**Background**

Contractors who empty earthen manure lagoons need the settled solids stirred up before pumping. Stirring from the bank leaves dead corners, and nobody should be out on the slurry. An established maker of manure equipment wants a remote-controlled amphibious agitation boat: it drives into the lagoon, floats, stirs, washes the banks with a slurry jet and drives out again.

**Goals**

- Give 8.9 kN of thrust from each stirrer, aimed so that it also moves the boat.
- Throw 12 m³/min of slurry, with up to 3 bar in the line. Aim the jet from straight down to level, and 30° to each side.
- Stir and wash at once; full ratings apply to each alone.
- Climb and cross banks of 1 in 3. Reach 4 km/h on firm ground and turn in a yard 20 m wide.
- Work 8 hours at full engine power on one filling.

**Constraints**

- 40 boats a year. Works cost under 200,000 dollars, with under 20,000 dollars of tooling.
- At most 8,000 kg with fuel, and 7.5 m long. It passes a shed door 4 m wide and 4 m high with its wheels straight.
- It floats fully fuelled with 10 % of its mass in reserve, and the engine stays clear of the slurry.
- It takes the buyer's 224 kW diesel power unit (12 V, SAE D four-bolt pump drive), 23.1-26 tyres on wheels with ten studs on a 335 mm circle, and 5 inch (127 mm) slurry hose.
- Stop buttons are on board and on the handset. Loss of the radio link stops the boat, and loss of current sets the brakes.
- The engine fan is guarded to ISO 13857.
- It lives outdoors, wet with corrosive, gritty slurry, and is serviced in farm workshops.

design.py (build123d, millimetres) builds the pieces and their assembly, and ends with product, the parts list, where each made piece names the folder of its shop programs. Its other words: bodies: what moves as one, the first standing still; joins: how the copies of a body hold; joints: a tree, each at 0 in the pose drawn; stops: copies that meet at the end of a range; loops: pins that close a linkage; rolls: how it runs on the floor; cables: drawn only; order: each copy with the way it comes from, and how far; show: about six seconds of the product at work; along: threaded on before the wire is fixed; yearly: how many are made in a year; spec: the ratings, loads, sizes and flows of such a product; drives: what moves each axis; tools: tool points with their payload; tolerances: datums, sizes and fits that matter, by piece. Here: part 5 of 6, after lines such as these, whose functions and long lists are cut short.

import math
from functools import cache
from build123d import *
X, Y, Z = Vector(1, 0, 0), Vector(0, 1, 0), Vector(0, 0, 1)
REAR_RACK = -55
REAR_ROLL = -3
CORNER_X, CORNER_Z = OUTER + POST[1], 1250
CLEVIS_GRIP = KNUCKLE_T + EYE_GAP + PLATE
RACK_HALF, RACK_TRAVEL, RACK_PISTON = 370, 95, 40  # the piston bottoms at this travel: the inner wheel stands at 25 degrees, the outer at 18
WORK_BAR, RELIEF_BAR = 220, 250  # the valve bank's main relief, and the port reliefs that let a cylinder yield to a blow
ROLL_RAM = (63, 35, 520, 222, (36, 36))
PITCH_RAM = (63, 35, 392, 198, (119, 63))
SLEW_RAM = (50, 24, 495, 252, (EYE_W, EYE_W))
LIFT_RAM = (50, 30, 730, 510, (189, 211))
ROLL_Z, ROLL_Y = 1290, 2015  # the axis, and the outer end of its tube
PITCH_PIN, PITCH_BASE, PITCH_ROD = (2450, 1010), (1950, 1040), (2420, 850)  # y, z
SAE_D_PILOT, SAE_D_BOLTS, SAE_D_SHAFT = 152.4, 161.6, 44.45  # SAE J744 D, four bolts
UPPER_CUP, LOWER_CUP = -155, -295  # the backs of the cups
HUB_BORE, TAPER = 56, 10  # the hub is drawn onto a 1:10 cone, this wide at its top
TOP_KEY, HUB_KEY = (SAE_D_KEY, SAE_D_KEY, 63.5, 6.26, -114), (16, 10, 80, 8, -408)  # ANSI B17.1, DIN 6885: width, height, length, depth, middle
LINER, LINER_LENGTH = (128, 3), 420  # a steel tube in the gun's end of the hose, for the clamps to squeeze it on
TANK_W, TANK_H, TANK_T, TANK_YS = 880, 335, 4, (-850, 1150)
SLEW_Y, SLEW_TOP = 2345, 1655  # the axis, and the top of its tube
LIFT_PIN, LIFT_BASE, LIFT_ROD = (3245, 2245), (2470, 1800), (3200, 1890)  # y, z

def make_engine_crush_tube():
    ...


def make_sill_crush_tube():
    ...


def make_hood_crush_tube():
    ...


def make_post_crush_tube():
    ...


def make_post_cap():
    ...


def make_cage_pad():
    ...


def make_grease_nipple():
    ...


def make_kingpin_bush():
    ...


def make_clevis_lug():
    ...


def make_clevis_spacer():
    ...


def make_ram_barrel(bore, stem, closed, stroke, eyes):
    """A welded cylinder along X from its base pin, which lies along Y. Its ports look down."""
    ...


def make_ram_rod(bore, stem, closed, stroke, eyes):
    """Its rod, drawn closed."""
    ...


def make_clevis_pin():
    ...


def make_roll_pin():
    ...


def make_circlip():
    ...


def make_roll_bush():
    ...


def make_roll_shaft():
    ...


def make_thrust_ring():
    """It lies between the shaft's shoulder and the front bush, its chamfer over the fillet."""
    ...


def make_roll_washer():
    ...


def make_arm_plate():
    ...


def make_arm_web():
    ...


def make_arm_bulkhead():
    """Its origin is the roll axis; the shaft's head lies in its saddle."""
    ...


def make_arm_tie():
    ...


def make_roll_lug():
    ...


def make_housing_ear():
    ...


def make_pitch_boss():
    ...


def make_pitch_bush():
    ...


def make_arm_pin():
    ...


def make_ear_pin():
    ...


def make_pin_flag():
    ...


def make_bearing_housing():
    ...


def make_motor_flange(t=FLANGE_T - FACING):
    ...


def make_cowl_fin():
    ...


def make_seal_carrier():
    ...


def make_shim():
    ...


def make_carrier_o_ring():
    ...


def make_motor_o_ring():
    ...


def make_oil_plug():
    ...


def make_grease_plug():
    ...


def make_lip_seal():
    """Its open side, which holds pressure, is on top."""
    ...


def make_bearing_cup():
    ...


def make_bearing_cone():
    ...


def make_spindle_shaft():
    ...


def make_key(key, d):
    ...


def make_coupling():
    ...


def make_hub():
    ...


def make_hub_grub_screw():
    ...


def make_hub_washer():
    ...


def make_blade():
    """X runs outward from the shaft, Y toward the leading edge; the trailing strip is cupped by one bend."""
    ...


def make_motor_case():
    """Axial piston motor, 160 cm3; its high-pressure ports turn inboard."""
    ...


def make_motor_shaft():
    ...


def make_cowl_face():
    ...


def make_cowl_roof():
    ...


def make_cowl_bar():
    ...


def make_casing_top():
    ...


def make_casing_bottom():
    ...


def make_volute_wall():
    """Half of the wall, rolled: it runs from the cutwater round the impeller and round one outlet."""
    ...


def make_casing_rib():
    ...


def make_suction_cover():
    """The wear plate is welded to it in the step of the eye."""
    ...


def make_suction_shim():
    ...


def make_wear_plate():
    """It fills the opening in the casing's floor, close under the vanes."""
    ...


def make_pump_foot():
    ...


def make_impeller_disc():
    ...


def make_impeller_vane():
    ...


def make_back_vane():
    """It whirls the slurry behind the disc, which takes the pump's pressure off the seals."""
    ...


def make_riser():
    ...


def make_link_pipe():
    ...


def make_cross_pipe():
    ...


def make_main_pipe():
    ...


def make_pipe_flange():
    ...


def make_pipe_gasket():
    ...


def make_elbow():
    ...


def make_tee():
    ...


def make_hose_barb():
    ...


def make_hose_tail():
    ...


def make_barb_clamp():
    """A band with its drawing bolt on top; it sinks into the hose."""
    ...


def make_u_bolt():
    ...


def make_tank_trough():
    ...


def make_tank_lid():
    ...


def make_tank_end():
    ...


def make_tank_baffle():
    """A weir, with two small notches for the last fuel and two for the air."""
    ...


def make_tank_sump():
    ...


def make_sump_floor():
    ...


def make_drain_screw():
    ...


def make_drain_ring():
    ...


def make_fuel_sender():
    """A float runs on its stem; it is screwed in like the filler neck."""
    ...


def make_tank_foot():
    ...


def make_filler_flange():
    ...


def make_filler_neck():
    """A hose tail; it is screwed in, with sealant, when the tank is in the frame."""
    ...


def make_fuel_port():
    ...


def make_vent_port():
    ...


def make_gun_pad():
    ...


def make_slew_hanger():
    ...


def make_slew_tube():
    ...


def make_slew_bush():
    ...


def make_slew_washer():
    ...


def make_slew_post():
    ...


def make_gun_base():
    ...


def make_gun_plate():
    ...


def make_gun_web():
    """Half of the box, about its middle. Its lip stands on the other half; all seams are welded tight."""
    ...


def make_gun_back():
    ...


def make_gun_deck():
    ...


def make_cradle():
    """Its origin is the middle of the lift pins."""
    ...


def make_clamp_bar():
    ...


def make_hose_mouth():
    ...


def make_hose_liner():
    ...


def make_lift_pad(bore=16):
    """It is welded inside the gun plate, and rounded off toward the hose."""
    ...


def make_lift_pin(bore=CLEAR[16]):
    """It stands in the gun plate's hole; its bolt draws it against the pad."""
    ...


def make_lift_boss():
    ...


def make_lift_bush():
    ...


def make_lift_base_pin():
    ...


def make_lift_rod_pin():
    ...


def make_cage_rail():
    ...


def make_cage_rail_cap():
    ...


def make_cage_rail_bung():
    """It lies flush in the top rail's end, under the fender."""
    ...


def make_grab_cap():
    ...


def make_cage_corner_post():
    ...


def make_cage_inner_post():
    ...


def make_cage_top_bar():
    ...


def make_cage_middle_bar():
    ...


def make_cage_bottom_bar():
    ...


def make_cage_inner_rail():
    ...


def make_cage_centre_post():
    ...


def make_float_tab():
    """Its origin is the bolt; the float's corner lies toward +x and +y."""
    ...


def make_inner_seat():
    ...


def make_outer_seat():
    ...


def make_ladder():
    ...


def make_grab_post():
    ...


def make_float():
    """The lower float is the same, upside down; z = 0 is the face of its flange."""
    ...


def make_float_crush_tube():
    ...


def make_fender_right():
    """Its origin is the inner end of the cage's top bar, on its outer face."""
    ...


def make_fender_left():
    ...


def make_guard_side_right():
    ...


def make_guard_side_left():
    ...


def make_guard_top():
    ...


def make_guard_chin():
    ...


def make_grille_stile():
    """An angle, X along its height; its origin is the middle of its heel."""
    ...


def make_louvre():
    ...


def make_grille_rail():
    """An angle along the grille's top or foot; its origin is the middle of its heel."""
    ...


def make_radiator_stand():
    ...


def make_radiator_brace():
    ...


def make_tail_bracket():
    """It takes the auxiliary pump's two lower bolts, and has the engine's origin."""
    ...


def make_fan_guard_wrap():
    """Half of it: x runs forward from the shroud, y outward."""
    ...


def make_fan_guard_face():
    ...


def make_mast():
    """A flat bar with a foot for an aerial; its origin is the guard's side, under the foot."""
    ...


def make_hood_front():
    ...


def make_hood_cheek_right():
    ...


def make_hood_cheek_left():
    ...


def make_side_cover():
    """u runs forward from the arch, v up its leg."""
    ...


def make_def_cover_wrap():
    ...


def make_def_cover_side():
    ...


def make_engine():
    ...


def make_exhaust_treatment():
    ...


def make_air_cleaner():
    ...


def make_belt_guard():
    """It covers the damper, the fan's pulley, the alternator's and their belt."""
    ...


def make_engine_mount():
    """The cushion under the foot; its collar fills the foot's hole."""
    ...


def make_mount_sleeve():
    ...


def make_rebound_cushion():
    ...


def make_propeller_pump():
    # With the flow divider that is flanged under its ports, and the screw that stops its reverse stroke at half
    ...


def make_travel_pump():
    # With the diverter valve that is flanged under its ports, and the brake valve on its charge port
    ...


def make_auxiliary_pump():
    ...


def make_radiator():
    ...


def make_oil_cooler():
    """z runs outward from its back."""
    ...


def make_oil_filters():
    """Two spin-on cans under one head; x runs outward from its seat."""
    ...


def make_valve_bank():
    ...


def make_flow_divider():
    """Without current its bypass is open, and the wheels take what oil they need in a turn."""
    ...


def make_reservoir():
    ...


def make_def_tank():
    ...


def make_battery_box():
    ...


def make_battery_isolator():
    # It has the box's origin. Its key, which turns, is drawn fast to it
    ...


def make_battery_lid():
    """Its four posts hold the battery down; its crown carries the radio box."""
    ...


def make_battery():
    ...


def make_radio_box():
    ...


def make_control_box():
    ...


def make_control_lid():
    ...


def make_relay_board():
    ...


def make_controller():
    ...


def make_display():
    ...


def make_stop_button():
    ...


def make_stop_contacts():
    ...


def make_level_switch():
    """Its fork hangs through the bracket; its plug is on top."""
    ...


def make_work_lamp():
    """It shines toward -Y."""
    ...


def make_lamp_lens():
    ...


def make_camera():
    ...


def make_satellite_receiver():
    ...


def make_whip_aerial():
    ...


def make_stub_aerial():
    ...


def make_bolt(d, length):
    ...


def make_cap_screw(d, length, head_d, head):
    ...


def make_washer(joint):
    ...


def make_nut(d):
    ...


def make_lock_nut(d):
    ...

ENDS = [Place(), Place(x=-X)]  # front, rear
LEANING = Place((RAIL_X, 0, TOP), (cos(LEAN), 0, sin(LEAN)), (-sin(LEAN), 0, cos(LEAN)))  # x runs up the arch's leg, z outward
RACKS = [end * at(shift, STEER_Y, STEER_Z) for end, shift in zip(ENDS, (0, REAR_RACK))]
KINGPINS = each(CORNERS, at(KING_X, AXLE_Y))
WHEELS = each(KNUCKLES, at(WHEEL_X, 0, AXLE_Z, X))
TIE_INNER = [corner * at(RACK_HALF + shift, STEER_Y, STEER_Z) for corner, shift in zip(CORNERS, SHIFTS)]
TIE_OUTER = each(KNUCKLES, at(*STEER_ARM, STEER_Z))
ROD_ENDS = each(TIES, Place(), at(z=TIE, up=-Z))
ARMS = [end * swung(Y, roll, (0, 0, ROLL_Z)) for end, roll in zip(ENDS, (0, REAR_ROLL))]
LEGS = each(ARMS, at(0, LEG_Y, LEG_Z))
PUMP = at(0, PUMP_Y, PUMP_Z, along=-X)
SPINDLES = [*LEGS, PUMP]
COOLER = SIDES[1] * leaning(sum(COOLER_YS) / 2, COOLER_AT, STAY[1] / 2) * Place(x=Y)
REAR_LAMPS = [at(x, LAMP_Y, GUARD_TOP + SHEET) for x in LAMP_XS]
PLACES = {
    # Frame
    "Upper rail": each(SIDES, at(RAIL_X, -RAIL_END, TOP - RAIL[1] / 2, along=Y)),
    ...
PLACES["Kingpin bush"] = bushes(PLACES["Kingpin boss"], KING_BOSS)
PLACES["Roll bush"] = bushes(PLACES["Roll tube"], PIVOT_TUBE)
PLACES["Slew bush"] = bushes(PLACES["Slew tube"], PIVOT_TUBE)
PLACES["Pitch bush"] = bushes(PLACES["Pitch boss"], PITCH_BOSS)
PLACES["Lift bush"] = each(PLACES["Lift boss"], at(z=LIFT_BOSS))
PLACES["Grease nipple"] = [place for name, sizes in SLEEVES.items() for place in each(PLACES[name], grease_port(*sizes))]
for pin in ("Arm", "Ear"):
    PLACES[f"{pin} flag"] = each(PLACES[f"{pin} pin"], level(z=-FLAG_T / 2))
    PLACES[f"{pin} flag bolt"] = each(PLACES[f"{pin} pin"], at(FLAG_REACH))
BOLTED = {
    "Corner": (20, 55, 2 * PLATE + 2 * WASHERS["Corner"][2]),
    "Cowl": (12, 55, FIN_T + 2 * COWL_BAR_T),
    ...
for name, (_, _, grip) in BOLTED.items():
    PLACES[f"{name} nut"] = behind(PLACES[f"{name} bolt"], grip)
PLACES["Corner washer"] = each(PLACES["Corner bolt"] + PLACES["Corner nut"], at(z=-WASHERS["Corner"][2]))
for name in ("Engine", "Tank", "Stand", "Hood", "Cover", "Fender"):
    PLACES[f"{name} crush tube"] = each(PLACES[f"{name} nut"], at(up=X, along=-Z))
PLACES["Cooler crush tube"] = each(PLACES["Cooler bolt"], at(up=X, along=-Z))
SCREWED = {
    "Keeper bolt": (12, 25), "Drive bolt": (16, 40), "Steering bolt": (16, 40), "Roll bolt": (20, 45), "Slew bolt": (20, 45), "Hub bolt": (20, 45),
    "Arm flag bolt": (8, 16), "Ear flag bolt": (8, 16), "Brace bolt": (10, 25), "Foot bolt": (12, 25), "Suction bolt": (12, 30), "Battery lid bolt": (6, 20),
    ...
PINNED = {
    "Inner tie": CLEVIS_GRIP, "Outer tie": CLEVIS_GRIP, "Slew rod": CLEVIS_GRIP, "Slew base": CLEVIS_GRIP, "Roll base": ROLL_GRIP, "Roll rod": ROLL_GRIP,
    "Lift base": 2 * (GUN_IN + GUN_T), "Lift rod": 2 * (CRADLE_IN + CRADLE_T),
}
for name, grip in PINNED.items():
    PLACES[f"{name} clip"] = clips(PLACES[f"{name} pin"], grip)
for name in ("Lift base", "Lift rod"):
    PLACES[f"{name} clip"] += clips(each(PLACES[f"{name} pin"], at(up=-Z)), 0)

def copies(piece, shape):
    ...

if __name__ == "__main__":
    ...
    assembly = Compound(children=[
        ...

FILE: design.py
        *copies("Outer tie pin", make_clevis_pin()),  # Outer tie pin
        *copies("Roll shaft", make_roll_shaft()),  # Roll shaft
        *copies("Thrust ring", make_thrust_ring()),  # Thrust ring
        *copies("Roll washer", make_roll_washer()),  # Roll washer
        *copies("Roll bolt", make_bolt(*SCREWED["Roll bolt"])),  # Roll bolt
        *copies("Arm plate", make_arm_plate()),  # Arm plate
        *copies("Arm web", make_arm_web()),  # Arm web
        *copies("Arm bulkhead", make_arm_bulkhead()),  # Arm bulkhead
        *copies("Arm tie", make_arm_tie()),  # Arm tie
        *copies("Roll lug", make_roll_lug()),  # Roll lug
        *copies("Roll barrel", make_ram_barrel(*ROLL_RAM)),  # Roll barrel
        *copies("Roll rod", make_ram_rod(*ROLL_RAM)),  # Roll rod
        *copies("Roll base pin", make_roll_pin()),  # Roll base pin
        *copies("Roll rod pin", make_roll_pin()),  # Roll rod pin
        *copies("Pitch barrel", make_ram_barrel(*PITCH_RAM)),  # Pitch barrel
        *copies("Pitch rod", make_ram_rod(*PITCH_RAM)),  # Pitch rod
        *copies("Arm pin", make_arm_pin()),  # Arm pin
        *copies("Ear pin", make_ear_pin()),  # Ear pin
        *copies("Housing ear", make_housing_ear()),  # Housing ear
        *copies("Pitch boss", make_pitch_boss()),  # Pitch boss
        *copies("Cowl fin", make_cowl_fin()),  # Cowl fin
        *copies("Cowl face", make_cowl_face()),  # Cowl face
        *copies("Cowl roof", make_cowl_roof()),  # Cowl roof
        *copies("Cowl bar", make_cowl_bar()),  # Cowl bar
        *copies("Cowl bolt", make_bolt(*BOLTED["Cowl"][:2])),  # Cowl bolt
        *copies("Bearing housing", make_bearing_housing()),  # Bearing housing
        *copies("Motor flange", make_motor_flange()),  # Motor flange
        *copies("Oil plug", make_oil_plug()),  # Oil plug
        *copies("Seal nipple", make_grease_nipple()),  # Seal nipple
        *copies("Grease plug", make_grease_plug()),  # Grease plug
        *copies("Upper cup", make_bearing_cup()),  # Upper cup
        *copies("Lower cup", make_bearing_cup()),  # Lower cup
        *copies("Bearing cone", make_bearing_cone()),  # Bearing cone
        *copies("Seal carrier", make_seal_carrier()),  # Seal carrier
        *copies("Shim", make_shim()),  # Shim
        *copies("Carrier O-ring", make_carrier_o_ring()),  # Carrier O-ring
        *copies("Motor O-ring", make_motor_o_ring()),  # Motor O-ring
        *copies("Lip seal", make_lip_seal()),  # Lip seal
        *copies("Carrier screw", make_cap_screw(8, 60, 13, 8)),  # Carrier screw
        *copies("Spindle shaft", make_spindle_shaft()),  # Spindle shaft
        *copies("Coupling key", make_key(TOP_KEY, SAE_D_SHAFT)),  # Coupling key
        *copies("Hub key", make_key(HUB_KEY, HUB_BORE)),  # Hub key
        *copies("Coupling", make_coupling()),  # Coupling
        *copies("Motor case", make_motor_case()),  # Motor case
        *copies("Motor shaft", make_motor_shaft()),  # Motor shaft
        *copies("Motor bolt", make_bolt(*BOLTED["Motor"][:2])),  # Motor bolt
        *copies("Hub", make_hub()),  # Hub
        *copies("Hub grub screw", make_hub_grub_screw()),  # Hub grub screw
        *copies("Hub washer", make_hub_washer()),  # Hub washer
        *copies("Hub bolt", make_bolt(*SCREWED["Hub bolt"])),  # Hub bolt
        *copies("Blade", make_blade()),  # Blade
        *copies("Impeller disc", make_impeller_disc()),  # Impeller disc
        *copies("Impeller vane", make_impeller_vane()),  # Impeller vane
        *copies("Back vane", make_back_vane()),  # Back vane
        *copies("Casing bottom", make_casing_bottom()),  # Casing bottom
        *copies("Volute wall", make_volute_wall()),  # Volute wall
        *copies("Casing top", make_casing_top()),  # Casing top
        *copies("Casing rib", make_casing_rib()),  # Casing rib
        *copies("Pump foot", make_pump_foot()),  # Pump foot
        *copies("Foot bolt", make_bolt(*SCREWED["Foot bolt"])),  # Foot bolt
        *copies("Suction cover", make_suction_cover()),  # Suction cover
        *copies("Suction shim", make_suction_shim()),  # Suction shim
        *copies("Wear plate", make_wear_plate()),  # Wear plate
        *copies("Suction bolt", make_bolt(*SCREWED["Suction bolt"])),  # Suction bolt
        *copies("Pump bolt", make_bolt(*BOLTED["Pump"][:2])),  # Pump bolt
        *copies("Casing riser", make_riser()),  # Casing riser
        *copies("Casing flange", make_pipe_flange()),  # Casing flange
        *copies("Pipe gasket", make_pipe_gasket()),  # Pipe gasket
        *copies("Manifold flange", make_pipe_flange()),  # Manifold flange
        *copies("Manifold riser", make_riser()),  # Manifold riser
        *copies("Elbow", make_elbow()),  # Elbow
        *copies("Link pipe", make_link_pipe()),  # Link pipe
        *copies("Tee", make_tee()),  # Tee
        *copies("Cross pipe", make_cross_pipe()),  # Cross pipe
        *copies("Tee flange", make_pipe_flange()),  # Tee flange
        *copies("Main flange", make_pipe_flange()),  # Main flange
        *copies("Main pipe", make_main_pipe()),  # Main pipe
        *copies("Hose barb", make_hose_barb()),  # Hose barb
        *copies("Hose tail", make_hose_tail()),  # Hose tail
        *copies("Barb clamp", make_barb_clamp()),  # Barb clamp
        *copies("Flange bolt", make_bolt(*BOLTED["Flange"][:2])),  # Flange bolt
        *copies("U-bolt", make_u_bolt()),  # U-bolt
        *copies("U-bolt nut", make_lock_nut(12)),  # U-bolt nut
        *copies("Tank trough", make_tank_trough()),  # Tank trough
        *copies("Tank baffle", make_tank_baffle()),  # Tank baffle
        *copies("Tank end", make_tank_end()),  # Tank end
        *copies("Tank lid", make_tank_lid()),  # Tank lid
        *copies("Tank sump", make_tank_sump()),  # Tank sump
        *copies("Sump floor", make_sump_floor()),  # Sump floor
        *copies("Drain ring", make_drain_ring()),  # Drain ring
        *copies("Drain screw", make_drain_screw()),  # Drain screw
        *copies("Tank foot", make_tank_foot()),  # Tank foot
        *copies("Filler flange", make_filler_flange()),  # Filler flange
        *copies("Fuel sender", make_fuel_sender()),  # Fuel sender
        *copies("Filler neck", make_filler_neck()),  # Filler neck
        *copies("Fuel port", make_fuel_port()),  # Fuel port
        *copies("Vent port", make_vent_port()),  # Vent port
        *copies("Tank bolt", make_bolt(*BOLTED["Tank"][:2])),  # Tank bolt
        *copies("Slew plate", make_gun_pad()),  # Slew plate
        *copies("Slew hanger", make_slew_hanger()),  # Slew hanger
        *copies("Slew tube", make_slew_tube()),  # Slew tube
        *copies("Gun bolt", make_bolt(*BOLTED["Gun"][:2])),  # Gun bolt
        *copies("Slew post", make_slew_post()),  # Slew post
        *copies("Slew washer", make_slew_washer()),  # Slew washer
        *copies("Slew bolt", make_bolt(*SCREWED["Slew bolt"])),  # Slew bolt
        *copies("Gun base", make_gun_base()),  # Gun base
        *copies("Gun plate", make_gun_plate()),  # Gun plate
        *copies("Gun web", make_gun_web()),  # Gun web
        *copies("Gun back", make_gun_back()),  # Gun back
        *copies("Gun deck", make_gun_deck()),  # Gun deck
        *copies("Slew spacer", make_clevis_spacer()),  # Slew spacer
        *copies("Slew lug", make_clevis_lug()),  # Slew lug
        *copies("Slew barrel", make_ram_barrel(*SLEW_RAM)),  # Slew barrel
        *copies("Slew rod", make_ram_rod(*SLEW_RAM)),  # Slew rod
        *copies("Slew rod pin", make_clevis_pin()),  # Slew rod pin
        *copies("Slew base pin", make_clevis_pin()),  # Slew base pin
        *copies("Cradle", make_cradle()),  # Cradle
        *copies("Hose mouth", make_hose_mouth()),  # Hose mouth
        *copies("Hose liner", make_hose_liner()),  # Hose liner
        *copies("Mouth clamp", make_barb_clamp()),  # Mouth clamp
        *copies("Clamp bar", make_clamp_bar()),  # Clamp bar
        *copies("Hose clamp", make_u_bolt()),  # Hose clamp
        *copies("Clamp nut", make_lock_nut(12)),  # Clamp nut
        *copies("Lift pad", make_lift_pad()),  # Lift pad
        *copies("Lift boss", make_lift_boss()),  # Lift boss
        *copies("Lift pin", make_lift_pin()),  # Lift pin
        *copies("Lift washer", make_washer("Lift")),  # Lift washer
        *copies("Lift bolt", make_bolt(*SCREWED["Lift bolt"])),  # Lift bolt
        *copies("Lift barrel", make_ram_barrel(*LIFT_RAM)),  # Lift barrel
        *copies("Lift rod", make_ram_rod(*LIFT_RAM)),  # Lift rod
        *copies("Lift base pin", make_lift_base_pin()),  # Lift base pin
        *copies("Lift rod pin", make_lift_rod_pin()),  # Lift rod pin
        *copies("Cage bottom rail", make_cage_rail()),  # Cage bottom rail
        *copies("Cage top rail", make_cage_rail()),  # Cage top rail
        *copies("Cage rail cap", make_cage_rail_cap()),  # Cage rail cap
        *copies("Cage rail bung", make_cage_rail_bung()),  # Cage rail bung
        *copies("Bottom bar cap", make_cage_rail_cap()),  # Bottom bar cap
        *copies("Top bar cap", make_post_cap()),  # Top bar cap
        *copies("Grab cap", make_grab_cap()),  # Grab cap
        *copies("Cage inner rail", make_cage_inner_rail()),  # Cage inner rail
        *copies("Cage bottom bar", make_cage_bottom_bar()),  # Cage bottom bar
        *copies("Cage corner post", make_cage_corner_post()),  # Cage corner post
        *copies("Cage inner post", make_cage_inner_post()),  # Cage inner post
        *copies("Cage middle bar", make_cage_middle_bar()),  # Cage middle bar
        *copies("Cage top bar", make_cage_top_bar()),  # Cage top bar
        *copies("Cage centre post", make_cage_centre_post()),  # Cage centre post
        *copies("Cage foot", make_cage_pad()),  # Cage foot
        *copies("Float tab", make_float_tab()),  # Float tab
        *copies("Inner seat", make_inner_seat()),  # Inner seat
        *copies("Outer seat", make_outer_seat()),  # Outer seat
        *copies("Ladder", make_ladder()),  # Ladder
        *copies("Grab post", make_grab_post()),  # Grab post
        *copies("Fender right", make_fender_right()),  # Fender right
        *copies("Fender left", make_fender_left()),  # Fender left
        *copies("Fender bolt", make_bolt(*BOLTED["Fender"][:2])),  # Fender bolt
        *copies("Lower float", make_float()),  # Lower float
        *copies("Upper float", make_float()),  # Upper float
        *copies("Float washer", make_washer("Float")),  # Float washer
        *copies("Float crush tube", make_float_crush_tube()),  # Float crush tube
        *copies("Float bolt", make_bolt(*BOLTED["Float"][:2])),  # Float bolt
        *copies("Cage bolt", make_bolt(*BOLTED["Cage"][:2])),  # Cage bolt
        *copies("Engine", make_engine()),  # Engine
        *copies("Exhaust treatment", make_exhaust_treatment()),  # Exhaust treatment
        *copies("Air cleaner", make_air_cleaner()),  # Air cleaner
        *copies("Belt guard", make_belt_guard()),  # Belt guard
        *copies("Engine mount", make_engine_mount()),  # Engine mount
        *copies("Mount sleeve", make_mount_sleeve()),  # Mount sleeve
        *copies("Rebound cushion", make_rebound_cushion()),  # Rebound cushion
        *copies("Snubbing washer", make_washer("Snubbing")),  # Snubbing washer
        *copies("Engine bolt", make_bolt(*BOLTED["Engine"][:2])),  # Engine bolt
        *copies("Propeller pump", make_propeller_pump()),  # Propeller pump
        *copies("Travel pump", make_travel_pump()),  # Travel pump
        *copies("Auxiliary pump", make_auxiliary_pump()),  # Auxiliary pump
        *copies("Pad bolt", make_bolt(*SCREWED["Pad bolt"])),  # Pad bolt
        *copies("Tail bracket", make_tail_bracket()),  # Tail bracket
        *copies("Tail bolt", make_bolt(*SCREWED["Tail bolt"])),  # Tail bolt
        *copies("Radiator stand", make_radiator_stand()),  # Radiator stand
        *copies("Stand bolt", make_bolt(*BOLTED["Stand"][:2])),  # Stand bolt
        *copies("Radiator", make_radiator()),  # Radiator
        *copies("Radiator bolt", make_bolt(*SCREWED["Radiator bolt"])),  # Radiator bolt
        *copies("Fan guard wrap", make_fan_guard_wrap()),  # Fan guard wrap
        *copies("Fan guard face", make_fan_guard_face()),  # Fan guard face
        *copies("Fan guard bolt", make_bolt(*SCREWED["Fan guard bolt"])),  # Fan guard bolt
        *copies("Radiator brace", make_radiator_brace()),  # Radiator brace
        *copies("Brace bolt", make_bolt(*SCREWED["Brace bolt"])),  # Brace bolt
        *copies("Brace foot bolt", make_bolt(*BOLTED["Brace foot"][:2])),  # Brace foot bolt
        *copies("Guard side right", make_guard_side_right()),  # Guard side right
        *copies("Guard side left", make_guard_side_left()),  # Guard side left
        *copies("Guard top", make_guard_top()),  # Guard top
        *copies("Guard chin", make_guard_chin()),  # Guard chin
        *copies("Grille stile", make_grille_stile()),  # Grille stile
        *copies("Louvre", make_louvre()),  # Louvre
        *copies("Grille rail", make_grille_rail()),  # Grille rail
        *copies("Grille bolt", make_bolt(*BOLTED["Grille"][:2])),  # Grille bolt
        *copies("Mast", make_mast()),  # Mast
        *copies("Guard bolt", make_bolt(*SCREWED["Guard bolt"])),  # Guard bolt
        *copies("Hood front", make_hood_front()),  # Hood front
        *copies("Hood cheek right", make_hood_cheek_right()),  # Hood cheek right
        *copies("Hood cheek left", make_hood_cheek_left()),  # Hood cheek left
        *copies("Hood bolt", make_bolt(*BOLTED["Hood"][:2])),  # Hood bolt
        *copies("Cheek bolt", make_bolt(*BOLTED["Cheek"][:2])),  # Cheek bolt
        *copies("Side cover", make_side_cover()),  # Side cover
        *copies("Cover bolt", make_bolt(*BOLTED["Cover"][:2])),  # Cover bolt
        *copies("Oil cooler", make_oil_cooler()),  # Oil cooler
        *copies("Cooler bolt", make_bolt(*SCREWED["Cooler bolt"])),  # Cooler bolt
        *copies("Oil filters", make_oil_filters()),  # Oil filters
        *copies("Valve bank", make_valve_bank()),  # Valve bank
        *copies("Upright bolt", make_bolt(*SCREWED["Upright bolt"])),  # Upright bolt
        *copies("Flow divider", make_flow_divider()),  # Flow divider
        *copies("Divider bolt", make_bolt(*SCREWED["Divider bolt"])),  # Divider bolt
        *copies("Oil reservoir", make_reservoir()),  # Oil reservoir
        *copies("Reservoir bolt", make_bolt(*SCREWED["Reservoir bolt"])),  # Reservoir bolt
        *copies("Exhaust fluid tank", make_def_tank()),  # Exhaust fluid tank
        *copies("Tray bolt", make_bolt(*SCREWED["Tray bolt"])),  # Tray bolt
        *copies("Tank cover wrap", make_def_cover_wrap()),  # Tank cover wrap
        *copies("Tank cover side", make_def_cover_side()),  # Tank cover side
        *copies("Tank cover bolt", make_bolt(*SCREWED["Tank cover bolt"])),  # Tank cover bolt
        *copies("Radio box", make_radio_box()),  # Radio box
        *copies("Radio bolt", make_bolt(*SCREWED["Radio bolt"])),  # Radio bolt
        *copies("Battery box", make_battery_box()),  # Battery box
        *copies("Battery isolator", make_battery_isolator()),  # Battery isolator
        *copies("Battery", make_battery()),  # Battery
        *copies("Battery lid", make_battery_lid()),  # Battery lid
        *copies("Battery lid bolt", make_bolt(*SCREWED["Battery lid bolt"])),  # Battery lid bolt
        *copies("Control box", make_control_box()),  # Control box
        *copies("Shelf bolt", make_bolt(*SCREWED["Shelf bolt"])),  # Shelf bolt
        *copies("Relay board", make_relay_board()),  # Relay board
        *copies("Board screw", make_cap_screw(3, 8, 5.5, 3)),  # Board screw
        *copies("Machine controller", make_controller()),  # Machine controller
        *copies("Controller screw", make_cap_screw(6, 20, 10, 6)),  # Controller screw
        *copies("Control box lid", make_control_lid()),  # Control box lid
        *copies("Lid screw", make_cap_screw(6, 20, 10, 6)),  # Lid screw
        *copies("Engine display", make_display()),  # Engine display
        *copies("Display bolt", make_bolt(*SCREWED["Display bolt"])),  # Display bolt
        *copies("Emergency stop button", make_stop_button()),  # Emergency stop button
        *copies("Stop contacts", make_stop_contacts()),  # Stop contacts
        *copies("Level switch", make_level_switch()),  # Level switch
        *copies("Work lamp", make_work_lamp()),  # Work lamp
        *copies("Lamp lens", make_lamp_lens()),  # Lamp lens
        *copies("Lamp nut", make_lock_nut(8)),  # Lamp nut
        *copies("Camera", make_camera()),  # Camera
        *copies("Camera nut", make_lock_nut(8)),  # Camera nut
        *copies("Satellite receiver", make_satellite_receiver()),  # Satellite receiver
        *copies("Whip aerial", make_whip_aerial()),  # Whip aerial
        *copies("Stub aerial", make_stub_aerial()),  # Stub aerial
        *copies("Aerial nut", make_lock_nut(8)),  # Aerial nut
        *copies("Kingpin bush", make_kingpin_bush()),  # Kingpin bush
        *copies("Roll bush", make_roll_bush()),  # Roll bush
        *copies("Slew bush", make_slew_bush()),  # Slew bush
        *copies("Lift bush", make_lift_bush()),  # Lift bush
        *copies("Pitch bush", make_pitch_bush()),  # Pitch bush
        *copies("Grease nipple", make_grease_nipple()),  # Grease nipple
        *copies("Arm flag", make_pin_flag()),  # Arm flag
        *copies("Arm flag bolt", make_bolt(*SCREWED["Arm flag bolt"])),  # Arm flag bolt
        *copies("Ear flag", make_pin_flag()),  # Ear flag
        *copies("Ear flag bolt", make_bolt(*SCREWED["Ear flag bolt"])),  # Ear flag bolt
        *copies("Corner nut", make_nut(20)),  # Corner nut
        *copies("Cowl nut", make_lock_nut(12)),  # Cowl nut
        *copies("Motor nut", make_lock_nut(20)),  # Motor nut
        *copies("Pump nut", make_lock_nut(16)),  # Pump nut
        *copies("Flange nut", make_lock_nut(12)),  # Flange nut
        *copies("Tank nut", make_lock_nut(12)),  # Tank nut
        *copies("Gun nut", make_lock_nut(16)),  # Gun nut
        *copies("Fender nut", make_lock_nut(10)),  # Fender nut
        *copies("Float nut", make_lock_nut(12)),  # Float nut
        *copies("Brace foot nut", make_lock_nut(10)),  # Brace foot nut
        *copies("Cage nut", make_lock_nut(16)),  # Cage nut
        *copies("Engine nut", make_lock_nut(16)),  # Engine nut
        *copies("Stand nut", make_lock_nut(12)),  # Stand nut
        *copies("Grille nut", make_lock_nut(6)),  # Grille nut
        *copies("Hood nut", make_lock_nut(10)),  # Hood nut
        *copies("Cheek nut", make_lock_nut(8)),  # Cheek nut
        *copies("Cover nut", make_lock_nut(10)),  # Cover nut
        *copies("Engine crush tube", make_engine_crush_tube()),  # Engine crush tube
        *copies("Tank crush tube", make_sill_crush_tube()),  # Tank crush tube
        *copies("Stand crush tube", make_sill_crush_tube()),  # Stand crush tube
        *copies("Hood crush tube", make_hood_crush_tube()),  # Hood crush tube
        *copies("Cover crush tube", make_post_crush_tube()),  # Cover crush tube
        *copies("Fender crush tube", make_post_crush_tube()),  # Fender crush tube
        *copies("Cooler crush tube", make_post_crush_tube()),  # Cooler crush tube
        *copies("Inner tie clip", make_circlip()),  # Inner tie clip
        *copies("Outer tie clip", make_circlip()),  # Outer tie clip
        *copies("Slew rod clip", make_circlip()),  # Slew rod clip
        *copies("Slew base clip", make_circlip()),  # Slew base clip
        *copies("Roll base clip", make_circlip()),  # Roll base clip
        *copies("Roll rod clip", make_circlip()),  # Roll rod clip
        *copies("Lift base clip", make_circlip()),  # Lift base clip
        *copies("Lift rod clip", make_circlip()),  # Lift rod clip
    ])


# The product


def named(*pieces):
    """The copies of the pieces; a copy, or a list of copies, stands for itself."""
    names = []
    for piece in pieces:
        names += piece if isinstance(piece, list) else [f"{piece}-{k + 1}" for k in range(len(PLACES[piece]))] if piece in PLACES else [piece]
    return names


def share(k, count, *pieces):
    """The copies that belong to the k-th of count like units."""
    return [name for names in map(named, pieces) for name in names[k * len(names) // count:(k + 1) * len(names) // count]]


def joined(how, piece, *others):
    """Each copy of the piece with its share of the others."""
    pairs = []
    for a, b in ((named(piece), named(other)) for other in others):
        count = max(len(a), len(b))
        pairs += [[a[k * len(a) // count], b[k * len(b) // count], how] for k in range(count)]
    return pairs


def xyz(v):
    return [round(c, 5) for c in Vector(v)]


def place_of(copy):
    piece, k = copy.rsplit("-", 1)
    return PLACES[piece][int(k) - 1]


def heading(copy, way):
    """way holds for the first copy, and is turned or mirrored with the others; left out, it is the copy's own z."""
    first = PLACES[copy.rsplit("-", 1)[0]][0]
    return place_of(copy).way(Z if way is None else first.own(way))


def coming(copy, way, travel):
    """A list of moves is a path from its place outward."""
    if isinstance(way, list):
        return {"path": [xyz(heading(copy, move)) for move in way]}
    return {"from": xyz(heading(copy, way)), "travel": travel}


def put(piece, way=None, travel=150):
    return [{"put": [copy], **coming(copy, way, travel)} for copy in named(piece)]


def put_units(pieces, way=None, travel=150):
    """Bought units of several parts, one unit a step."""
    return [{"put": list(unit), **coming(unit[0], way, travel)} for unit in zip(*map(named, pieces))]


def fasten(*joints):
    """The bolts of each joint, then their nuts."""
    steps = []
    for joint in joints:
        length = (BOLTED.get(joint) or SCREWED[f"{joint} bolt"])[1]
        steps += put(f"{joint} bolt", travel=length + 2) + (put(f"{joint} nut", travel=35) if joint in BOLTED else [])
    return steps


def reach_in(copies, *moves):
    """Fasteners that get to their seat round a corner: the first move is along their own axis."""
    return [{"put": [copy], "path": [xyz(place_of(copy).z * moves[0]), *[xyz(heading(copy, move)) for move in moves[1:]]]} for copy in named(copies)]


def pinned(*joints):
    return [step for joint in joints for step in put(f"{joint} pin", travel=PINNED[joint] + 10) + put(f"{joint} clip", travel=10)]


UPPER_RAILS, LOWER_RAILS = named("Upper rail"), named("Lower rail")
LEG_HOUSINGS, PUMP_HOUSING = named("Bearing housing")[:2], "Bearing housing-3"
LIFT_NIPPLES = named("Grease nipple")[7:9]

# Weldments: the first piece, then (piece, the way it comes, what it is welded to)
WELDMENTS = {
    "frame": ["Upper rail", ("End beam", Z, *UPPER_RAILS), ("Stub beam", Z, "End beam"), ("Engine bearer", Z, *UPPER_RAILS), ("Radiator bearer", Z, *UPPER_RAILS),
              ("Upper cross member", Z, *UPPER_RAILS), ("Side post", -Z, "Upper rail"), ("Outer side post", -Z, "Upper rail"), ("Lower rail", -Z, "Side post", "Outer side post"),
              ("Rising rail", Y, "Lower rail"), ("End post", X, "Upper rail", "Rising rail"), ("Tank sill", -Z, *LOWER_RAILS), ("Lower cross member", -Z, *LOWER_RAILS),
              ("Rail cap", Y, "Upper rail"), ("Nose cap", Y, "Rising rail"), ("Stub cap", -Y, "Stub beam"), ("Gusset right", Y, "End beam"), ("Gusset left", Y, "End beam"),
              ("Corner tube", X, "Upper rail", "End post"), ("Corner plate", X, "Corner tube"), ("Corner rib", Y, "Corner plate", "Corner tube"), ("Tie-down ring", Y, "Rail cap"),
              ("Pump lug", -X, "Lower rail"), ("Switch bracket", -X, named("Rising rail")[:2]), ("Divider lug", -X, "Upper rail-1"), ("Cage pad", X, "Outer side post"), ("Cylinder pad", -Z, "End beam"),
              ("Roll hanger", -Z, "Stub beam"), ("Roll tube", Y, "Roll hanger"), ("Rail lug", -Z, "Upper rail"), ("Gun pad", Y, "End beam-1"), ("Pipe hanger", Y, "Engine bearer-1"),
              ("Arch leg", Z, "Upper rail"), ("Arch bar", Z, "Arch leg"), ("Lamp bar", Z, "Arch bar"), ("Front mast", Z, "Lamp bar"), ("Cooler post", Z, "Upper rail-2"),
              ("Cover post", Z, "Upper rail-1"), ("Post cap", Z, named("Cooler post", "Cover post")), ("Arch cap", X, "Arch bar"),
              ("Engine crush tube", Z, named("Engine bearer") * 2 + named("Upper cross member") * 2), ("Tank crush tube", Z, "Tank sill"), ("Stand crush tube", Z, "Radiator bearer"),
              ("Hood crush tube", Y, "Arch leg"), ("Cover crush tube", LEANING.z, ["Arch leg-1", "Cover post-1"]), ("Cooler crush tube", COOLER.z, named("Cooler post")[::-1]), ("Upright", Z, "Upper rail"),
              ("Upright rib", X, "Upright", "Upper rail"), ("Spout bracket", Z, "Upper rail-2"), ("Filler spout", Z, "Spout bracket"), ("Reservoir deck", Z, "Upper rail-1", "Upper cross member"),
              ("Brace lug", Z, "Engine bearer-2"), ("Anchor cheek", Z, "End beam-1", "Upper rail-1"),
              ("Anchor plate", Z, "Anchor cheek"), ("Anchor spacer", Z, "Anchor plate"), ("Anchor lug", Z, "Anchor spacer"), ("Tray post", Z, "Upper rail-2"),
              ("Exhaust fluid tray", Z, "Tray post"), ("Shelf post", Z, "Upper rail-1"), ("Shelf", Z, "Shelf post"), ("Display panel", Z, "Shelf"),
              ("Display hood", Z, "Shelf", "Display panel")],
    "bracket": ["Bracket plate", ("Neck plate", X, "Bracket plate"), ("Kingpin boss", Z, "Neck plate"), ("Neck cheek", Z, "Bracket plate", "Kingpin boss"), ("Bracket rib", X, "Bracket plate", "Neck cheek")],
    "knuckle": ["Knuckle web", ("Knuckle bottom", -Z, "Knuckle web"), ("Knuckle side", X, "Knuckle web", "Knuckle bottom"), ("Knuckle top", Z, "Knuckle web", "Knuckle side"),
                ("Knuckle roof", X, "Knuckle side"), ("Drive plate", X, "Knuckle side", "Knuckle roof"), ("Steering spacer", Z, "Knuckle top"), ("Steering lug", Z, "Steering spacer")],
    "kingpin": ["Kingpin", ("Kingpin flag", Z, "Kingpin"), ("Lifting loop", Z, "Kingpin flag")],
    "roll arm": ["Roll shaft", ("Arm plate", -Z, "Roll shaft"), ("Arm web", Y, "Arm plate"), ("Arm bulkhead", -Z, "Arm plate", "Roll shaft"), ("Arm tie", -Y, "Arm plate", "Arm bulkhead"),
                 ("Roll lug", -X, named("Arm plate")[1::2])],
    "arm pin": ["Arm pin", ("Arm flag", X, "Arm pin")],
    "ear pin": ["Ear pin", ("Ear flag", X, "Ear pin")],
    "cowl": ["Cowl face", ("Cowl roof", Z, "Cowl face"), ("Cowl bar", -Z, "Cowl face")],
    "casing": ["Casing bottom", ("Volute wall", Z, "Casing bottom"), ("Casing top", Z, "Volute wall"), ("Casing rib", Z, "Casing top"), ("Casing riser", Z, "Casing top"),
               ("Casing flange", Z, "Casing riser")],
    "suction cover": ["Suction cover", ("Wear plate", Z, "Suction cover")],
    "manifold": ["Tee", ("Tee flange", Y, "Tee"), ("Cross pipe", X, "Tee"), ("Link pipe", -Y, "Tee"), ("Elbow", Z, named("Cross pipe", "Link pipe")), ("Manifold riser", -Z, "Elbow"),
                 ("Manifold flange", -Z, "Manifold riser")],
    "slurry pipe": ["Main pipe", ("Main flange", -Y, "Main pipe"), ("Hose barb", Y, "Main pipe")],
    "fuel tank": ["Tank trough", ("Tank sump", -Z, "Tank trough"), ("Sump floor", -Z, "Tank sump"), ("Tank baffle", Z, "Tank trough"), ("Tank end", Z, "Tank trough"), ("Tank lid", Z, "Tank trough", "Tank end"),
                  ("Tank foot", -Z, "Tank trough"), ("Filler flange", Z, "Tank lid"), ("Fuel port", Z, "Tank lid"), ("Vent port", Z, "Tank lid")],
    "slew bracket": ["Slew plate", ("Slew hanger", Y, "Slew plate"), ("Slew tube", Z, "Slew hanger")],
    "gun arm": ["Slew post", ("Gun base", Z, "Slew post"), ("Gun plate", Z, "Gun base"), ("Gun back", Z, "Gun base", "Gun plate"), ("Gun deck", Z, "Slew post", "Gun back", "Gun plate"),
                ("Gun web", -Y, "Gun plate-1", "Gun plate-2"), ("Slew spacer", Z, "Gun base"), ("Slew lug", Z, "Slew spacer"), ("Lift pad", Z, "Gun plate")],
    "cradle": ["Cradle", ("Lift boss", X, "Cradle")],
    "cage": ["Cage bottom rail", ("Cage rail cap", Y, "Cage bottom rail"), ("Cage bottom bar", Z, "Cage bottom rail"), ("Cage inner rail", Z, "Cage bottom bar"), ("Cage corner post", Z, "Cage bottom rail"),
             ("Cage inner post", Z, "Cage bottom bar"), ("Cage top rail", Z, "Cage corner post"), ("Cage middle bar", Y, "Cage corner post", "Cage inner post"), ("Cage top bar", Z, "Cage inner post", "Cage top rail"),
             ("Fender crush tube", Y, "Cage top bar"), ("Cage centre post", Z, "Cage inner rail"), ("Cage foot", -X, "Cage inner post"), ("Float tab", Z, "Cage middle bar"), ("Inner seat", Z, "Cage centre post"),
             ("Ladder", X, "Cage bottom rail", "Cage top rail"), ("Outer seat", -X, "Ladder"), ("Grab post", Z, "Cage top rail"), ("Grab cap", Z, "Grab post"), ("Bottom bar cap", -X, "Cage bottom bar"),
             ("Top bar cap", -X, "Cage top bar"), ("Cage rail bung", Y, "Cage top rail")],
    "guard": ["Guard top", ("Guard side right", X, "Guard top"), ("Guard side left", -X, "Guard top"), ("Guard chin", -Z, "Guard side right", "Guard side left")],
    "grille": ["Grille stile-1", ("Louvre", -X, "Grille stile-1"), ("Grille stile-2", X, "Louvre"), ("Grille rail", -Y, "Grille stile-1", "Grille stile-2")],
    "hood": ["Hood front", ("Hood cheek right", X, "Hood front"), ("Hood cheek left", -X, "Hood front")],
    "fan guard": ["Fan guard wrap", ("Fan guard face", Y, "Fan guard wrap")],
    "tank cover": ["Tank cover side", ("Tank cover wrap", X, "Tank cover side")],
}


def members(*weldments):
    return [piece for name in weldments for piece in (WELDMENTS[name][0], *[row[0] for row in WELDMENTS[name][1:]])]


def group(name, first, steps):
    return {"group": name, "steps": [{"put": named(first)}, *steps]}


def weld_up(name, count=1, bushes=None, travel=330):
    """Groups for the like weldments of that name, their bushes pressed in."""
    first, *rows = WELDMENTS[name]
    rows = [row[:2] for row in rows] + ([(bushes, None)] if bushes else [])
    return [group(f"{name} {k + 1}", share(k, count, first), [step for piece, way in rows for step in put(share(k, count, piece), way, travel)]) for k in range(count)]


def fit(name, pilot, way, travel=300):
    """Puts groups in; each comes the way of its own copy of the pilot piece."""
    return [{"put": [f"@{name} {k + 1}"], **coming(copy, way, travel)} for k, copy in enumerate(named(pilot))]


def spindle(k):
    """Builds a bearing housing with its shaft and motor on the bench: the front leg, the rear leg or the pump's."""
    def own(piece):
        return share(k, 3, piece)

    if k < 2:
        fittings = [step for piece, way in (("Housing ear", -Y), ("Pitch boss", X), ("Cowl fin", Y), ("Pitch bush", None), (named("Grease nipple")[-2:], None)) for step in put(share(k, 2, piece), way)]
    else:
        fittings = put("Pump foot", -Z)
    return [
        group(f"shaft {k + 1}", own("Spindle shaft"), put(own("Bearing cone"), Z, 250) + put(own("Coupling key"), X, 20)),
        group(f"carrier {k + 1}", own("Seal carrier"), [
            *[{"put": [seal], "from": xyz(SPINDLES[k].z), "travel": 60} for seal in own("Lip seal")], *put(own("Grease plug"), travel=10), *put(own("Shim"), Z, 30), *put(own("Carrier O-ring"), travel=20)]),
        group(f"spindle {k + 1}", own("Bearing housing"), [
            *put(own("Motor flange"), Z), *fittings, *put(own("Upper cup"), travel=200), {"put": [f"@shaft {k + 1}"], "from": xyz(-SPINDLES[k].z), "travel": 400},
            *put(own("Lower cup"), -Z, 200), {"put": [f"@carrier {k + 1}"], "from": xyz(-SPINDLES[k].z), "travel": 200}, *put(own("Carrier screw"), travel=62), *put(own("Coupling"), travel=200),
            *put(own("Motor O-ring"), travel=30), *put_units([own("Motor case"), own("Motor shaft")]), *put(own("Motor bolt"), travel=82), *put(own("Motor nut"), travel=35),
            *put(own("Oil plug"), travel=15), *put(own("Seal nipple"), travel=8)]),
    ]


def hub_up(k):
    """Keys a propeller or the impeller to its shaft."""
    key, hub, washer, bolt = (share(k, 3, piece) for piece in ("Hub key", "Hub", "Hub washer", "Hub bolt"))
    blades = put(share(k, 2, "Blade"), X) if k < 2 else put("Impeller disc", Z) + put("Impeller vane", -Z) + put("Back vane", Z)
    return [*put(key, X, 20), group(f"rotor {k + 1}", hub, blades + put(share(k, 3, "Hub grub screw"), travel=15)), {"put": [f"@rotor {k + 1}"], "from": xyz(-SPINDLES[k].z), "travel": 200}, *put(washer, -Z, 20), *put(bolt, travel=47)]


def tie_rod(k):
    ends = [group(f"rod end {n + 1}", f"Rod end-{n + 1}", put(f"Jam nut-{n + 1}", Vector(-PLACES["Jam nut"][0].z), 50)) for n in (2 * k, 2 * k + 1)]
    return [*ends, group(f"tie rod {k + 1}", f"Tie rod-{k + 1}", [{"put": [f"@rod end {n + 1}"], "from": xyz(-ROD_ENDS[n].z), "travel": 50} for n in (2 * k, 2 * k + 1)])]


def steering(k):
    """A steering cylinder with its two tie rods, which are pinned on from above before it goes under the beam."""
    rods = [{"put": [f"@tie rod {n + 1}"], **coming(f"Tie rod-{n + 1}", X, 100)} for n in (k, k + 2)]
    pins = put(named("Inner tie pin")[k::2], travel=CLEVIS_GRIP + 10) + put(named("Inner tie clip")[k::2], travel=10)
    return group(f"steering {k + 1}", share(k, 2, *ram_parts("Steering")), rods + pins)


def floats(k):
    """A cage with its fenders and floats."""
    def own(piece):
        return share(k, 2, piece)

    steps = put(own("Fender right"), Y) + put(own("Fender left"), -Y) + put(own("Fender bolt"), travel=72) + put(own("Fender nut"), travel=35)
    steps += put(own("Lower float"), Z, 900) + put(own("Upper float"), Z, 400) + put(own("Float crush tube"), Z, 70)
    steps += put(own("Float washer"), travel=20) + put(own("Float bolt"), travel=102) + put(own("Float nut"), travel=35)
    return group(f"floats {k + 1}", f"@cage {k + 1}", steps)


def bolt_down(mounts):
    """Closes a slice of the engine mounts."""
    cushions, washers, bolts, nuts = (named(piece)[mounts] for piece in ("Rebound cushion", "Snubbing washer", "Engine bolt", "Engine nut"))
    return put(cushions, travel=30) + put(washers, travel=10) + put(bolts, travel=222) + reach_in(nuts, 70, (0, -130, 0))


def ram_parts(name):
    return [f"{name} barrel", f"{name} rod"]


BETWEEN_RIBS = named("Corner bolt")[1::6]
GUARD_FITTINGS = [
    *fit("grille", "Grille stile-1", -Y, 150), *fasten("Grille"), *put_units(["Work lamp", "Lamp lens"], travel=30)[:len(REAR_LAMPS)], *put(named("Lamp nut")[:len(REAR_LAMPS)], travel=20),
    *put("Camera", travel=30), *put("Camera nut", travel=20), *put("Stub aerial", travel=30), *put(named("Aerial nut")[-1:], travel=20),
]
ORDER = [
    *weld_up("frame", bushes="Roll bush")[0]["steps"],
    # Tank, pipe and slurry pump. The tank goes in from the rear, its sump lifted over the sill
    *weld_up("fuel tank", travel=420), {"put": ["@fuel tank 1"], "path": [[0, 0, 95], [0, -900, 0], [0, 0, -92], [0, -2800, 0]]}, *fasten("Tank"),
    *put("Filler neck", travel=40), *put("Fuel sender", travel=TANK_H + 20), *put("Drain ring", travel=10), *put("Drain screw", travel=20),
    *weld_up("slurry pipe"), {"put": ["@slurry pipe 1"], "path": [[0, 0, -3], [0, -3600, 0]]}, *reach_in("U-bolt", -38, (0, 700, 0)), *put("U-bolt nut", travel=35),
    *put("Hose tail", travel=120), *put("Barb clamp", travel=110), *put("Pipe gasket-3", -Z, 50),
    *weld_up("casing"), *spindle(2), *weld_up("manifold"), *weld_up("suction cover"),
    group("pump 1", "@casing 1", [*put(named("Pipe gasket")[:2], Z), *fit("manifold", "Tee", Z, 600), *put(named("Flange bolt")[:12], travel=47), *put(named("Flange nut")[:12], travel=35),
                                  {"put": ["@spindle 3"], "from": xyz(Z), "travel": 900}, *fasten("Foot"), *hub_up(2), *put("Suction shim", -Z), *fit("suction cover", "Suction cover", -Z, 150),
                                  *fasten("Suction")]),
    {"put": ["@pump 1"], "path": [[0, -20, 0], [0, 0, -1200]]}, *fasten("Pump"), *put(named("Flange bolt")[12:], travel=47), *put(named("Flange nut")[12:], travel=35),
    # Knuckles and steering
    *weld_up("bracket", 4, "Kingpin bush"), *fit("bracket", "Bracket plate", X, 100), *put("Corner washer", travel=10), *reach_in(BETWEEN_RIBS, 57, (0, -90, 0), (0, 0, -350)),
    *put([bolt for bolt in named("Corner bolt") if bolt not in BETWEEN_RIBS], travel=57), *put("Corner nut", travel=35), *put(named("Grease nipple")[:4], travel=8),
    *[step for k in range(4) for step in tie_rod(k)], steering(0), steering(1), *fit("steering", "Steering barrel", X, 2000), *fasten("Steering"),
    *weld_up("knuckle", 4), *fit("knuckle", "Knuckle web", X, 400), *weld_up("kingpin", 4), *fit("kingpin", "Kingpin", Z), *fasten("Keeper"), *pinned("Outer tie"),
    *put_units(["Wheel motor", "Wheel hub"], travel=250), *put("Drive bolt", travel=380),
    # Gimbals and propellers
    *weld_up("roll arm", 2), *[group(f"ringed arm {k + 1}", f"@roll arm {k + 1}", put(share(k, 2, "Thrust ring"), -Y, 300)) for k in range(2)],
    *fit("ringed arm", "Roll shaft", Y, 300), *put("Roll washer", -Y, 30), *fasten("Roll"), *put_units(ram_parts("Roll"), [(0, 0, -200), (100, 0, 0), (0, 0, -500)]), *pinned("Roll base", "Roll rod"),
    *spindle(0), *spindle(1), *fit("spindle", LEG_HOUSINGS, Y, 300), *put_units(ram_parts("Pitch"), -Z, 250),
    *weld_up("arm pin", 4), *fit("arm pin", "Arm pin", X, 160), *weld_up("ear pin", 2), *fit("ear pin", "Ear pin", X, 110), *fasten("Arm flag", "Ear flag"),
    *weld_up("cowl", 2), *fit("cowl", "Cowl face", Y, 300), *fasten("Cowl"), *hub_up(0), *hub_up(1),
    # Power plant
    *put_units(["Engine mount", "Mount sleeve"])[:4], *put_units(["Engine", "Exhaust treatment", "Air cleaner", "Belt guard"], travel=1500), *bolt_down(slice(4)),
    *[step for k, pump in enumerate(("Propeller pump", "Travel pump", "Auxiliary pump")) for step in put(pump, Y) + put(named("Pad bolt")[4 * k:4 * k + 4], travel=52)],
    group("tail 1", "Tail bracket", put_units(["Engine mount", "Mount sleeve"], -Z)[4:]), *fit("tail", "Tail bracket", Y, 300), *fasten("Tail"), *bolt_down(slice(4, 6)),
    *put("Radiator stand", -Y), *put("Stand bolt", travel=132), *put("Stand nut", travel=90), *put("Radiator", -Y, 500), *fasten("Radiator"),
    *weld_up("fan guard", 2), *fit("fan guard", "Fan guard wrap", -X, 450), *fasten("Fan guard"),
    *put("Radiator brace", -Y, 900), *fasten("Brace", "Brace foot"), *weld_up("guard"), *weld_up("grille"), group("fitted guard 1", "@guard 1", GUARD_FITTINGS),
    *fit("fitted guard", "Guard top", -Y, 300), *put("Mast", X), *fasten("Guard"), *put("Oil cooler"), *fasten("Cooler"), *put("Oil filters", -X), *put("Valve bank", Z, 400), *fasten("Upright"),
    *put("Flow divider", -Z), *fasten("Divider"),
    *put("Oil reservoir", Z, 1200), *put("Reservoir bolt", travel=230), *put("Exhaust fluid tank", -X, 400), *put("Tray bolt", travel=120),
    *weld_up("tank cover"), *fit("tank cover", "Tank cover side", -X, 400), *fasten("Tank cover"),
    *put("Side cover", X), *put("Cover bolt", travel=72), *reach_in(named("Cover nut")[:2], 35, (0, 300, 0)), *reach_in(named("Cover nut")[2:], 120, (0, -330, 0), (400, 0, 0)),
    *weld_up("hood"), group("bolted hood 1", "@hood 1", fasten("Cheek")), *fit("bolted hood", "Hood front", Y, 150),
    *put("Hood bolt", travel=102), *reach_in("Hood nut-1", 35, LEANING.x * 450, (300, 0, 0)), *put(named("Hood nut")[1:], travel=35),
    # Gun
    *weld_up("slew bracket", bushes="Slew bush"), *weld_up("gun arm"), group("gun 1", "@slew bracket 1", fit("gun arm", "Slew post", Z) + put("Slew washer", -Z, 20) + fasten("Slew") + put("Grease nipple-7", travel=8)),
    *fit("gun", "Slew plate", Z, 400), *fasten("Gun"), *put_units(ram_parts("Slew"), -Y, 100), *pinned("Slew rod", "Slew base"),
    group("mouth 1", "Hose mouth", put("Hose liner", -Z, LINER_LENGTH + 10) + put("Mouth clamp", -Z, 70)),
    *weld_up("cradle", bushes="Lift bush"),
    group("hose cradle 1", "@cradle 1", fit("mouth", "Hose mouth", -Z, 700) + put("Hose clamp", -Y, 300) + put("Clamp bar", Y, 40) + put("Clamp nut", travel=30) + put(LIFT_NIPPLES, travel=8)),
    *put_units(ram_parts("Lift"), (0, 0.96, -0.28), 500), *pinned("Lift base"), *fit("hose cradle", "Cradle", Y),
    *put("Lift pin", travel=55), *put("Lift washer", travel=10), *fasten("Lift"), *pinned("Lift rod"),
    # Electrics
    *put("Engine display"), *fasten("Display"), *put("Emergency stop button", travel=30), *put("Stop contacts", -X), *put("Level switch", travel=80),
    *put_units(["Battery box", "Battery isolator"]), *put("Control box"), *fasten("Shelf"), *put("Battery", travel=250),
    group("battery lid 1", "Battery lid", put("Radio box") + fasten("Radio")), *fit("battery lid", "Battery lid", Z, 100), *put("Battery lid bolt", travel=60),
    *put("Relay board", travel=200), *put("Board screw", travel=10), *put("Machine controller", travel=200), *put("Controller screw", travel=22), *put("Control box lid"), *put("Lid screw", travel=80),
    *put_units(["Work lamp", "Lamp lens"], travel=30)[len(REAR_LAMPS):], *put(named("Lamp nut")[len(REAR_LAMPS):], travel=20),
    *put("Satellite receiver", travel=30), *put("Whip aerial", travel=30), *put(named("Aerial nut")[:-1], travel=20),
    *put(named("Grease nipple")[4:6], travel=8),
    # Cages, floats and wheels
    *weld_up("cage", 2), *[floats(k) for k in range(2)], *fit("floats", "Ladder", X, 1000), *put("Cage bolt", travel=47), *put("Cage nut", travel=150),
    *put_units(["Rim", "Tyre"], travel=600), *put("Wheel nut", travel=50),
]

JOINS = [pair for _, *rows in WELDMENTS.values() for piece, _, *others in rows for pair in joined("weld", piece, *others)]
for how, *pieces in (
    ("weld", "Motor flange", "Bearing housing"), ("weld", "Housing ear", LEG_HOUSINGS, "Pitch boss"), ("weld", "Cowl fin", LEG_HOUSINGS), ("weld", "Pump foot", PUMP_HOUSING),
    ("weld", "Blade", named("Hub")[:2]), ("weld", "Impeller disc", "Hub-3", "Impeller vane", "Back vane"), ("weld", "Impeller vane", "Hub-3"), ("weld", "Volute wall-1", "Volute wall-2"),
    ("weld", "Gun web-1", "Gun web-2"),
    ("press", "Kingpin bush", "Kingpin boss"), ("press", "Roll bush", "Roll tube"), ("press", "Slew bush", "Slew tube"), ("press", "Pitch bush", "Pitch boss"), ("press", "Lift bush", "Lift boss"),
    ("press", "Upper cup", "Bearing housing"), ("press", "Bearing cone", "Spindle shaft"), ("press", "Lip seal", "Seal carrier"),
    # The clamps squeeze the hose, on its liner and on the barb
    ("press", "Hose liner", "Hose mouth"), ("clamp", "Mouth clamp", "Hose mouth"), ("clamp", "Hose clamp", "Hose mouth"), ("press", "Hose tail", "Hose barb"), ("clamp", "Barb clamp", "Hose tail"),
):
    JOINS += joined(how, *pieces)

# Axes
CORNER_NAMES, END_NAMES = ("right front", "right rear", "left front", "left rear"), ("front", "rear")
ROLL_RANGE, PITCH_RANGE, SLEW_RANGE, LIFT_RANGE = 30, (-40, 30), 35, (0, 105)
ROTOR = ("Spindle shaft", "Bearing cone", "Coupling key", "Hub key", "Coupling", "Motor shaft", "Hub", "Hub grub screw", "Hub washer", "Hub bolt")
STATOR = ("Bearing housing", "Motor flange", "Oil plug", "Seal nipple", "Grease plug", "Upper cup", "Lower cup", "Seal carrier", "Shim", "Carrier O-ring", "Motor O-ring", "Lip seal", "Carrier screw", "Motor case", "Motor bolt", "Motor nut")
BODIES, JOINTS, STOPS, LOOPS, MOTORS = {"frame": UPPER_RAILS}, [], [], [], []


def joint(name, on, copies, point, axis, limits=None, kind="hinge"):
    """A joint, and the body of the same name that it moves."""
    BODIES[name] = copies
    JOINTS.append({"name": name, "type": kind, "on": on, "moves": name, "at": xyz(point), "axis": xyz(axis), **({"range": list(limits)} if limits else {})})


def drive(name, by, rated, peak, speed, brake=True):
    # A cylinder has no brake: its counterbalance valve holds the load
    MOTORS.append({"joint": name, "by": by, "rated": rated, "peak": peak, "speed": speed, "brake": brake})


def cylinder(axis, on, piece, k, sizes, torque):
    """A cylinder from a pin of the body on to a pin of the axis that it drives. It gives torque pulling, at its shortest lever."""
    # Barrel and rod have no range of their own here: they follow the axis, within the stroke
    barrel, stem = (f"{part}-{k + 1}" for part in ram_parts(piece))
    base, tip = place_of(barrel), place_of(stem).point((sizes[2], 0, 0))
    out = (place_of(stem).origin - base.origin).length
    joint(f"{axis} barrel", on, [barrel], base.origin, base.y)
    joint(f"{axis} rod", f"{axis} barrel", [stem], base.origin, base.x, kind="slide")
    LOOPS.append({"between": [f"{axis} rod", axis], "at": xyz(tip), "axis": xyz(base.y)})
    drive(axis, [barrel, stem], torque, round(torque * RELIEF_BAR / WORK_BAR, -2), 20)


for k, (end, name) in enumerate(zip(ENDS, END_NAMES)):
    shift, roll = (0, REAR_RACK)[k], (0, REAR_ROLL)[k]
    rack = [f"Steering rod-{k + 1}"] + named("Inner tie pin")[k::2] + named("Inner tie clip")[k::2]
    joint(f"{name} steering", "frame", rack, RACKS[k].origin, end.x, (-RACK_TRAVEL - shift, RACK_TRAVEL - shift), "slide")
    STOPS += [{"joint": f"{name} steering", "at": s * RACK_TRAVEL - shift, "between": share(k, 2, "Steering rod", "Steering barrel")} for s in (-1, 1)]
    drive(f"{name} steering", share(k, 2, *ram_parts("Steering")), 44000, 52000, 50)
    arm = share(k, 2, *members("roll arm", "arm pin"), "Arm flag bolt", "Thrust ring", "Roll washer", "Roll bolt", "Roll rod pin", "Roll rod clip")
    joint(f"{name} roll", "frame", arm, end.point((0, ROLL_Y, ROLL_Z)), end.y, (-ROLL_RANGE - roll, ROLL_RANGE - roll))
    cylinder(f"{name} roll", "frame", "Roll", k, ROLL_RAM, 6000)
    leg = share(k, 3, *STATOR) + share(k, 2, *members("cowl", "ear pin"), "Housing ear", "Pitch boss", "Pitch bush", "Cowl fin", "Cowl bolt", "Cowl nut", "Ear flag bolt", named("Grease nipple")[-2:])
    joint(f"{name} pitch", f"{name} roll", leg, ARMS[k].point((0, *PITCH_PIN)), ARMS[k].x, PITCH_RANGE)
    cylinder(f"{name} pitch", f"{name} roll", "Pitch", k, PITCH_RAM, 6000)
    joint(f"{name} propeller", f"{name} pitch", share(k, 3, *ROTOR) + share(k, 2, "Blade"), LEGS[k].point((0, 0, LOWER_CUP)), LEGS[k].z)
    drive(f"{name} propeller", share(k, 3, "Motor case", "Motor shaft"), 800, 1000, 5800, False)  # 340 bar, 165 L/min: 8.9 kN of thrust

for k, name in enumerate(CORNER_NAMES):
    knuckle = share(k, 4, *members("knuckle", "kingpin"), "Keeper bolt", "Wheel motor", "Drive bolt", "Outer tie pin", "Outer tie clip")
    # Knuckle and tie rod don't turn all round: the steering rod's stroke limits them
    joint(f"{name} knuckle", "frame", knuckle, KINGPINS[k].point((0, 0, CORNER_Z)), Z)
    joint(f"{name} tie rod", f"{END_NAMES[k % 2]} steering", share(k, 4, "Tie rod", "Rod end", "Jam nut"), TIE_INNER[k].origin, Z)
    LOOPS.append({"between": [f"{name} tie rod", f"{name} knuckle"], "at": xyz(TIE_OUTER[k].origin), "axis": xyz(Z)})
    joint(f"{name} wheel", f"{name} knuckle", share(k, 4, "Wheel hub", "Rim", "Tyre", "Wheel nut"), WHEELS[k].origin, -PLACES["Tyre"][k].z)
    drive(f"{name} wheel", share(k, 4, "Wheel motor", "Wheel hub"), 7000, 11000, 92)

joint("impeller", "frame", share(2, 3, *ROTOR) + named("Impeller disc", "Impeller vane", "Back vane"), PUMP.point((0, 0, LOWER_CUP)), -Z)
drive("impeller", ["Motor case-3", "Motor shaft-3"], 800, 1000, 5400, False)  # about 12 m3/min at 2 bar
arm = named(*members("gun arm"), "Slew washer", "Slew bolt", "Slew rod pin", "Slew rod clip", "Lift base pin", "Lift base clip", "Lift pin", "Lift washer", "Lift bolt")
joint("gun slew", "frame", arm, (0, SLEW_Y, SLEW_TOP), Z, (-SLEW_RANGE, SLEW_RANGE))
cylinder("gun slew", "frame", "Slew", 0, SLEW_RAM, 3000)
cradle = named(*members("cradle"), "Lift bush", LIFT_NIPPLES, "Hose mouth", "Hose liner", "Mouth clamp", "Hose clamp", "Clamp bar", "Clamp nut", "Lift rod pin", "Lift rod clip")
joint("gun lift", "gun slew", cradle, (0, *LIFT_PIN), X, LIFT_RANGE)
cylinder("gun lift", "gun slew", "Lift", 0, LIFT_RAM, 2000)

# Pieces
STEEL, WEAR_PLATE = "structural steel S355", "wear steel 450 HB"
BLACK, YELLOW, RED, ZINC = "#141416 paint", "#e6a612 paint", "#b8161e paint", "zinc steel"
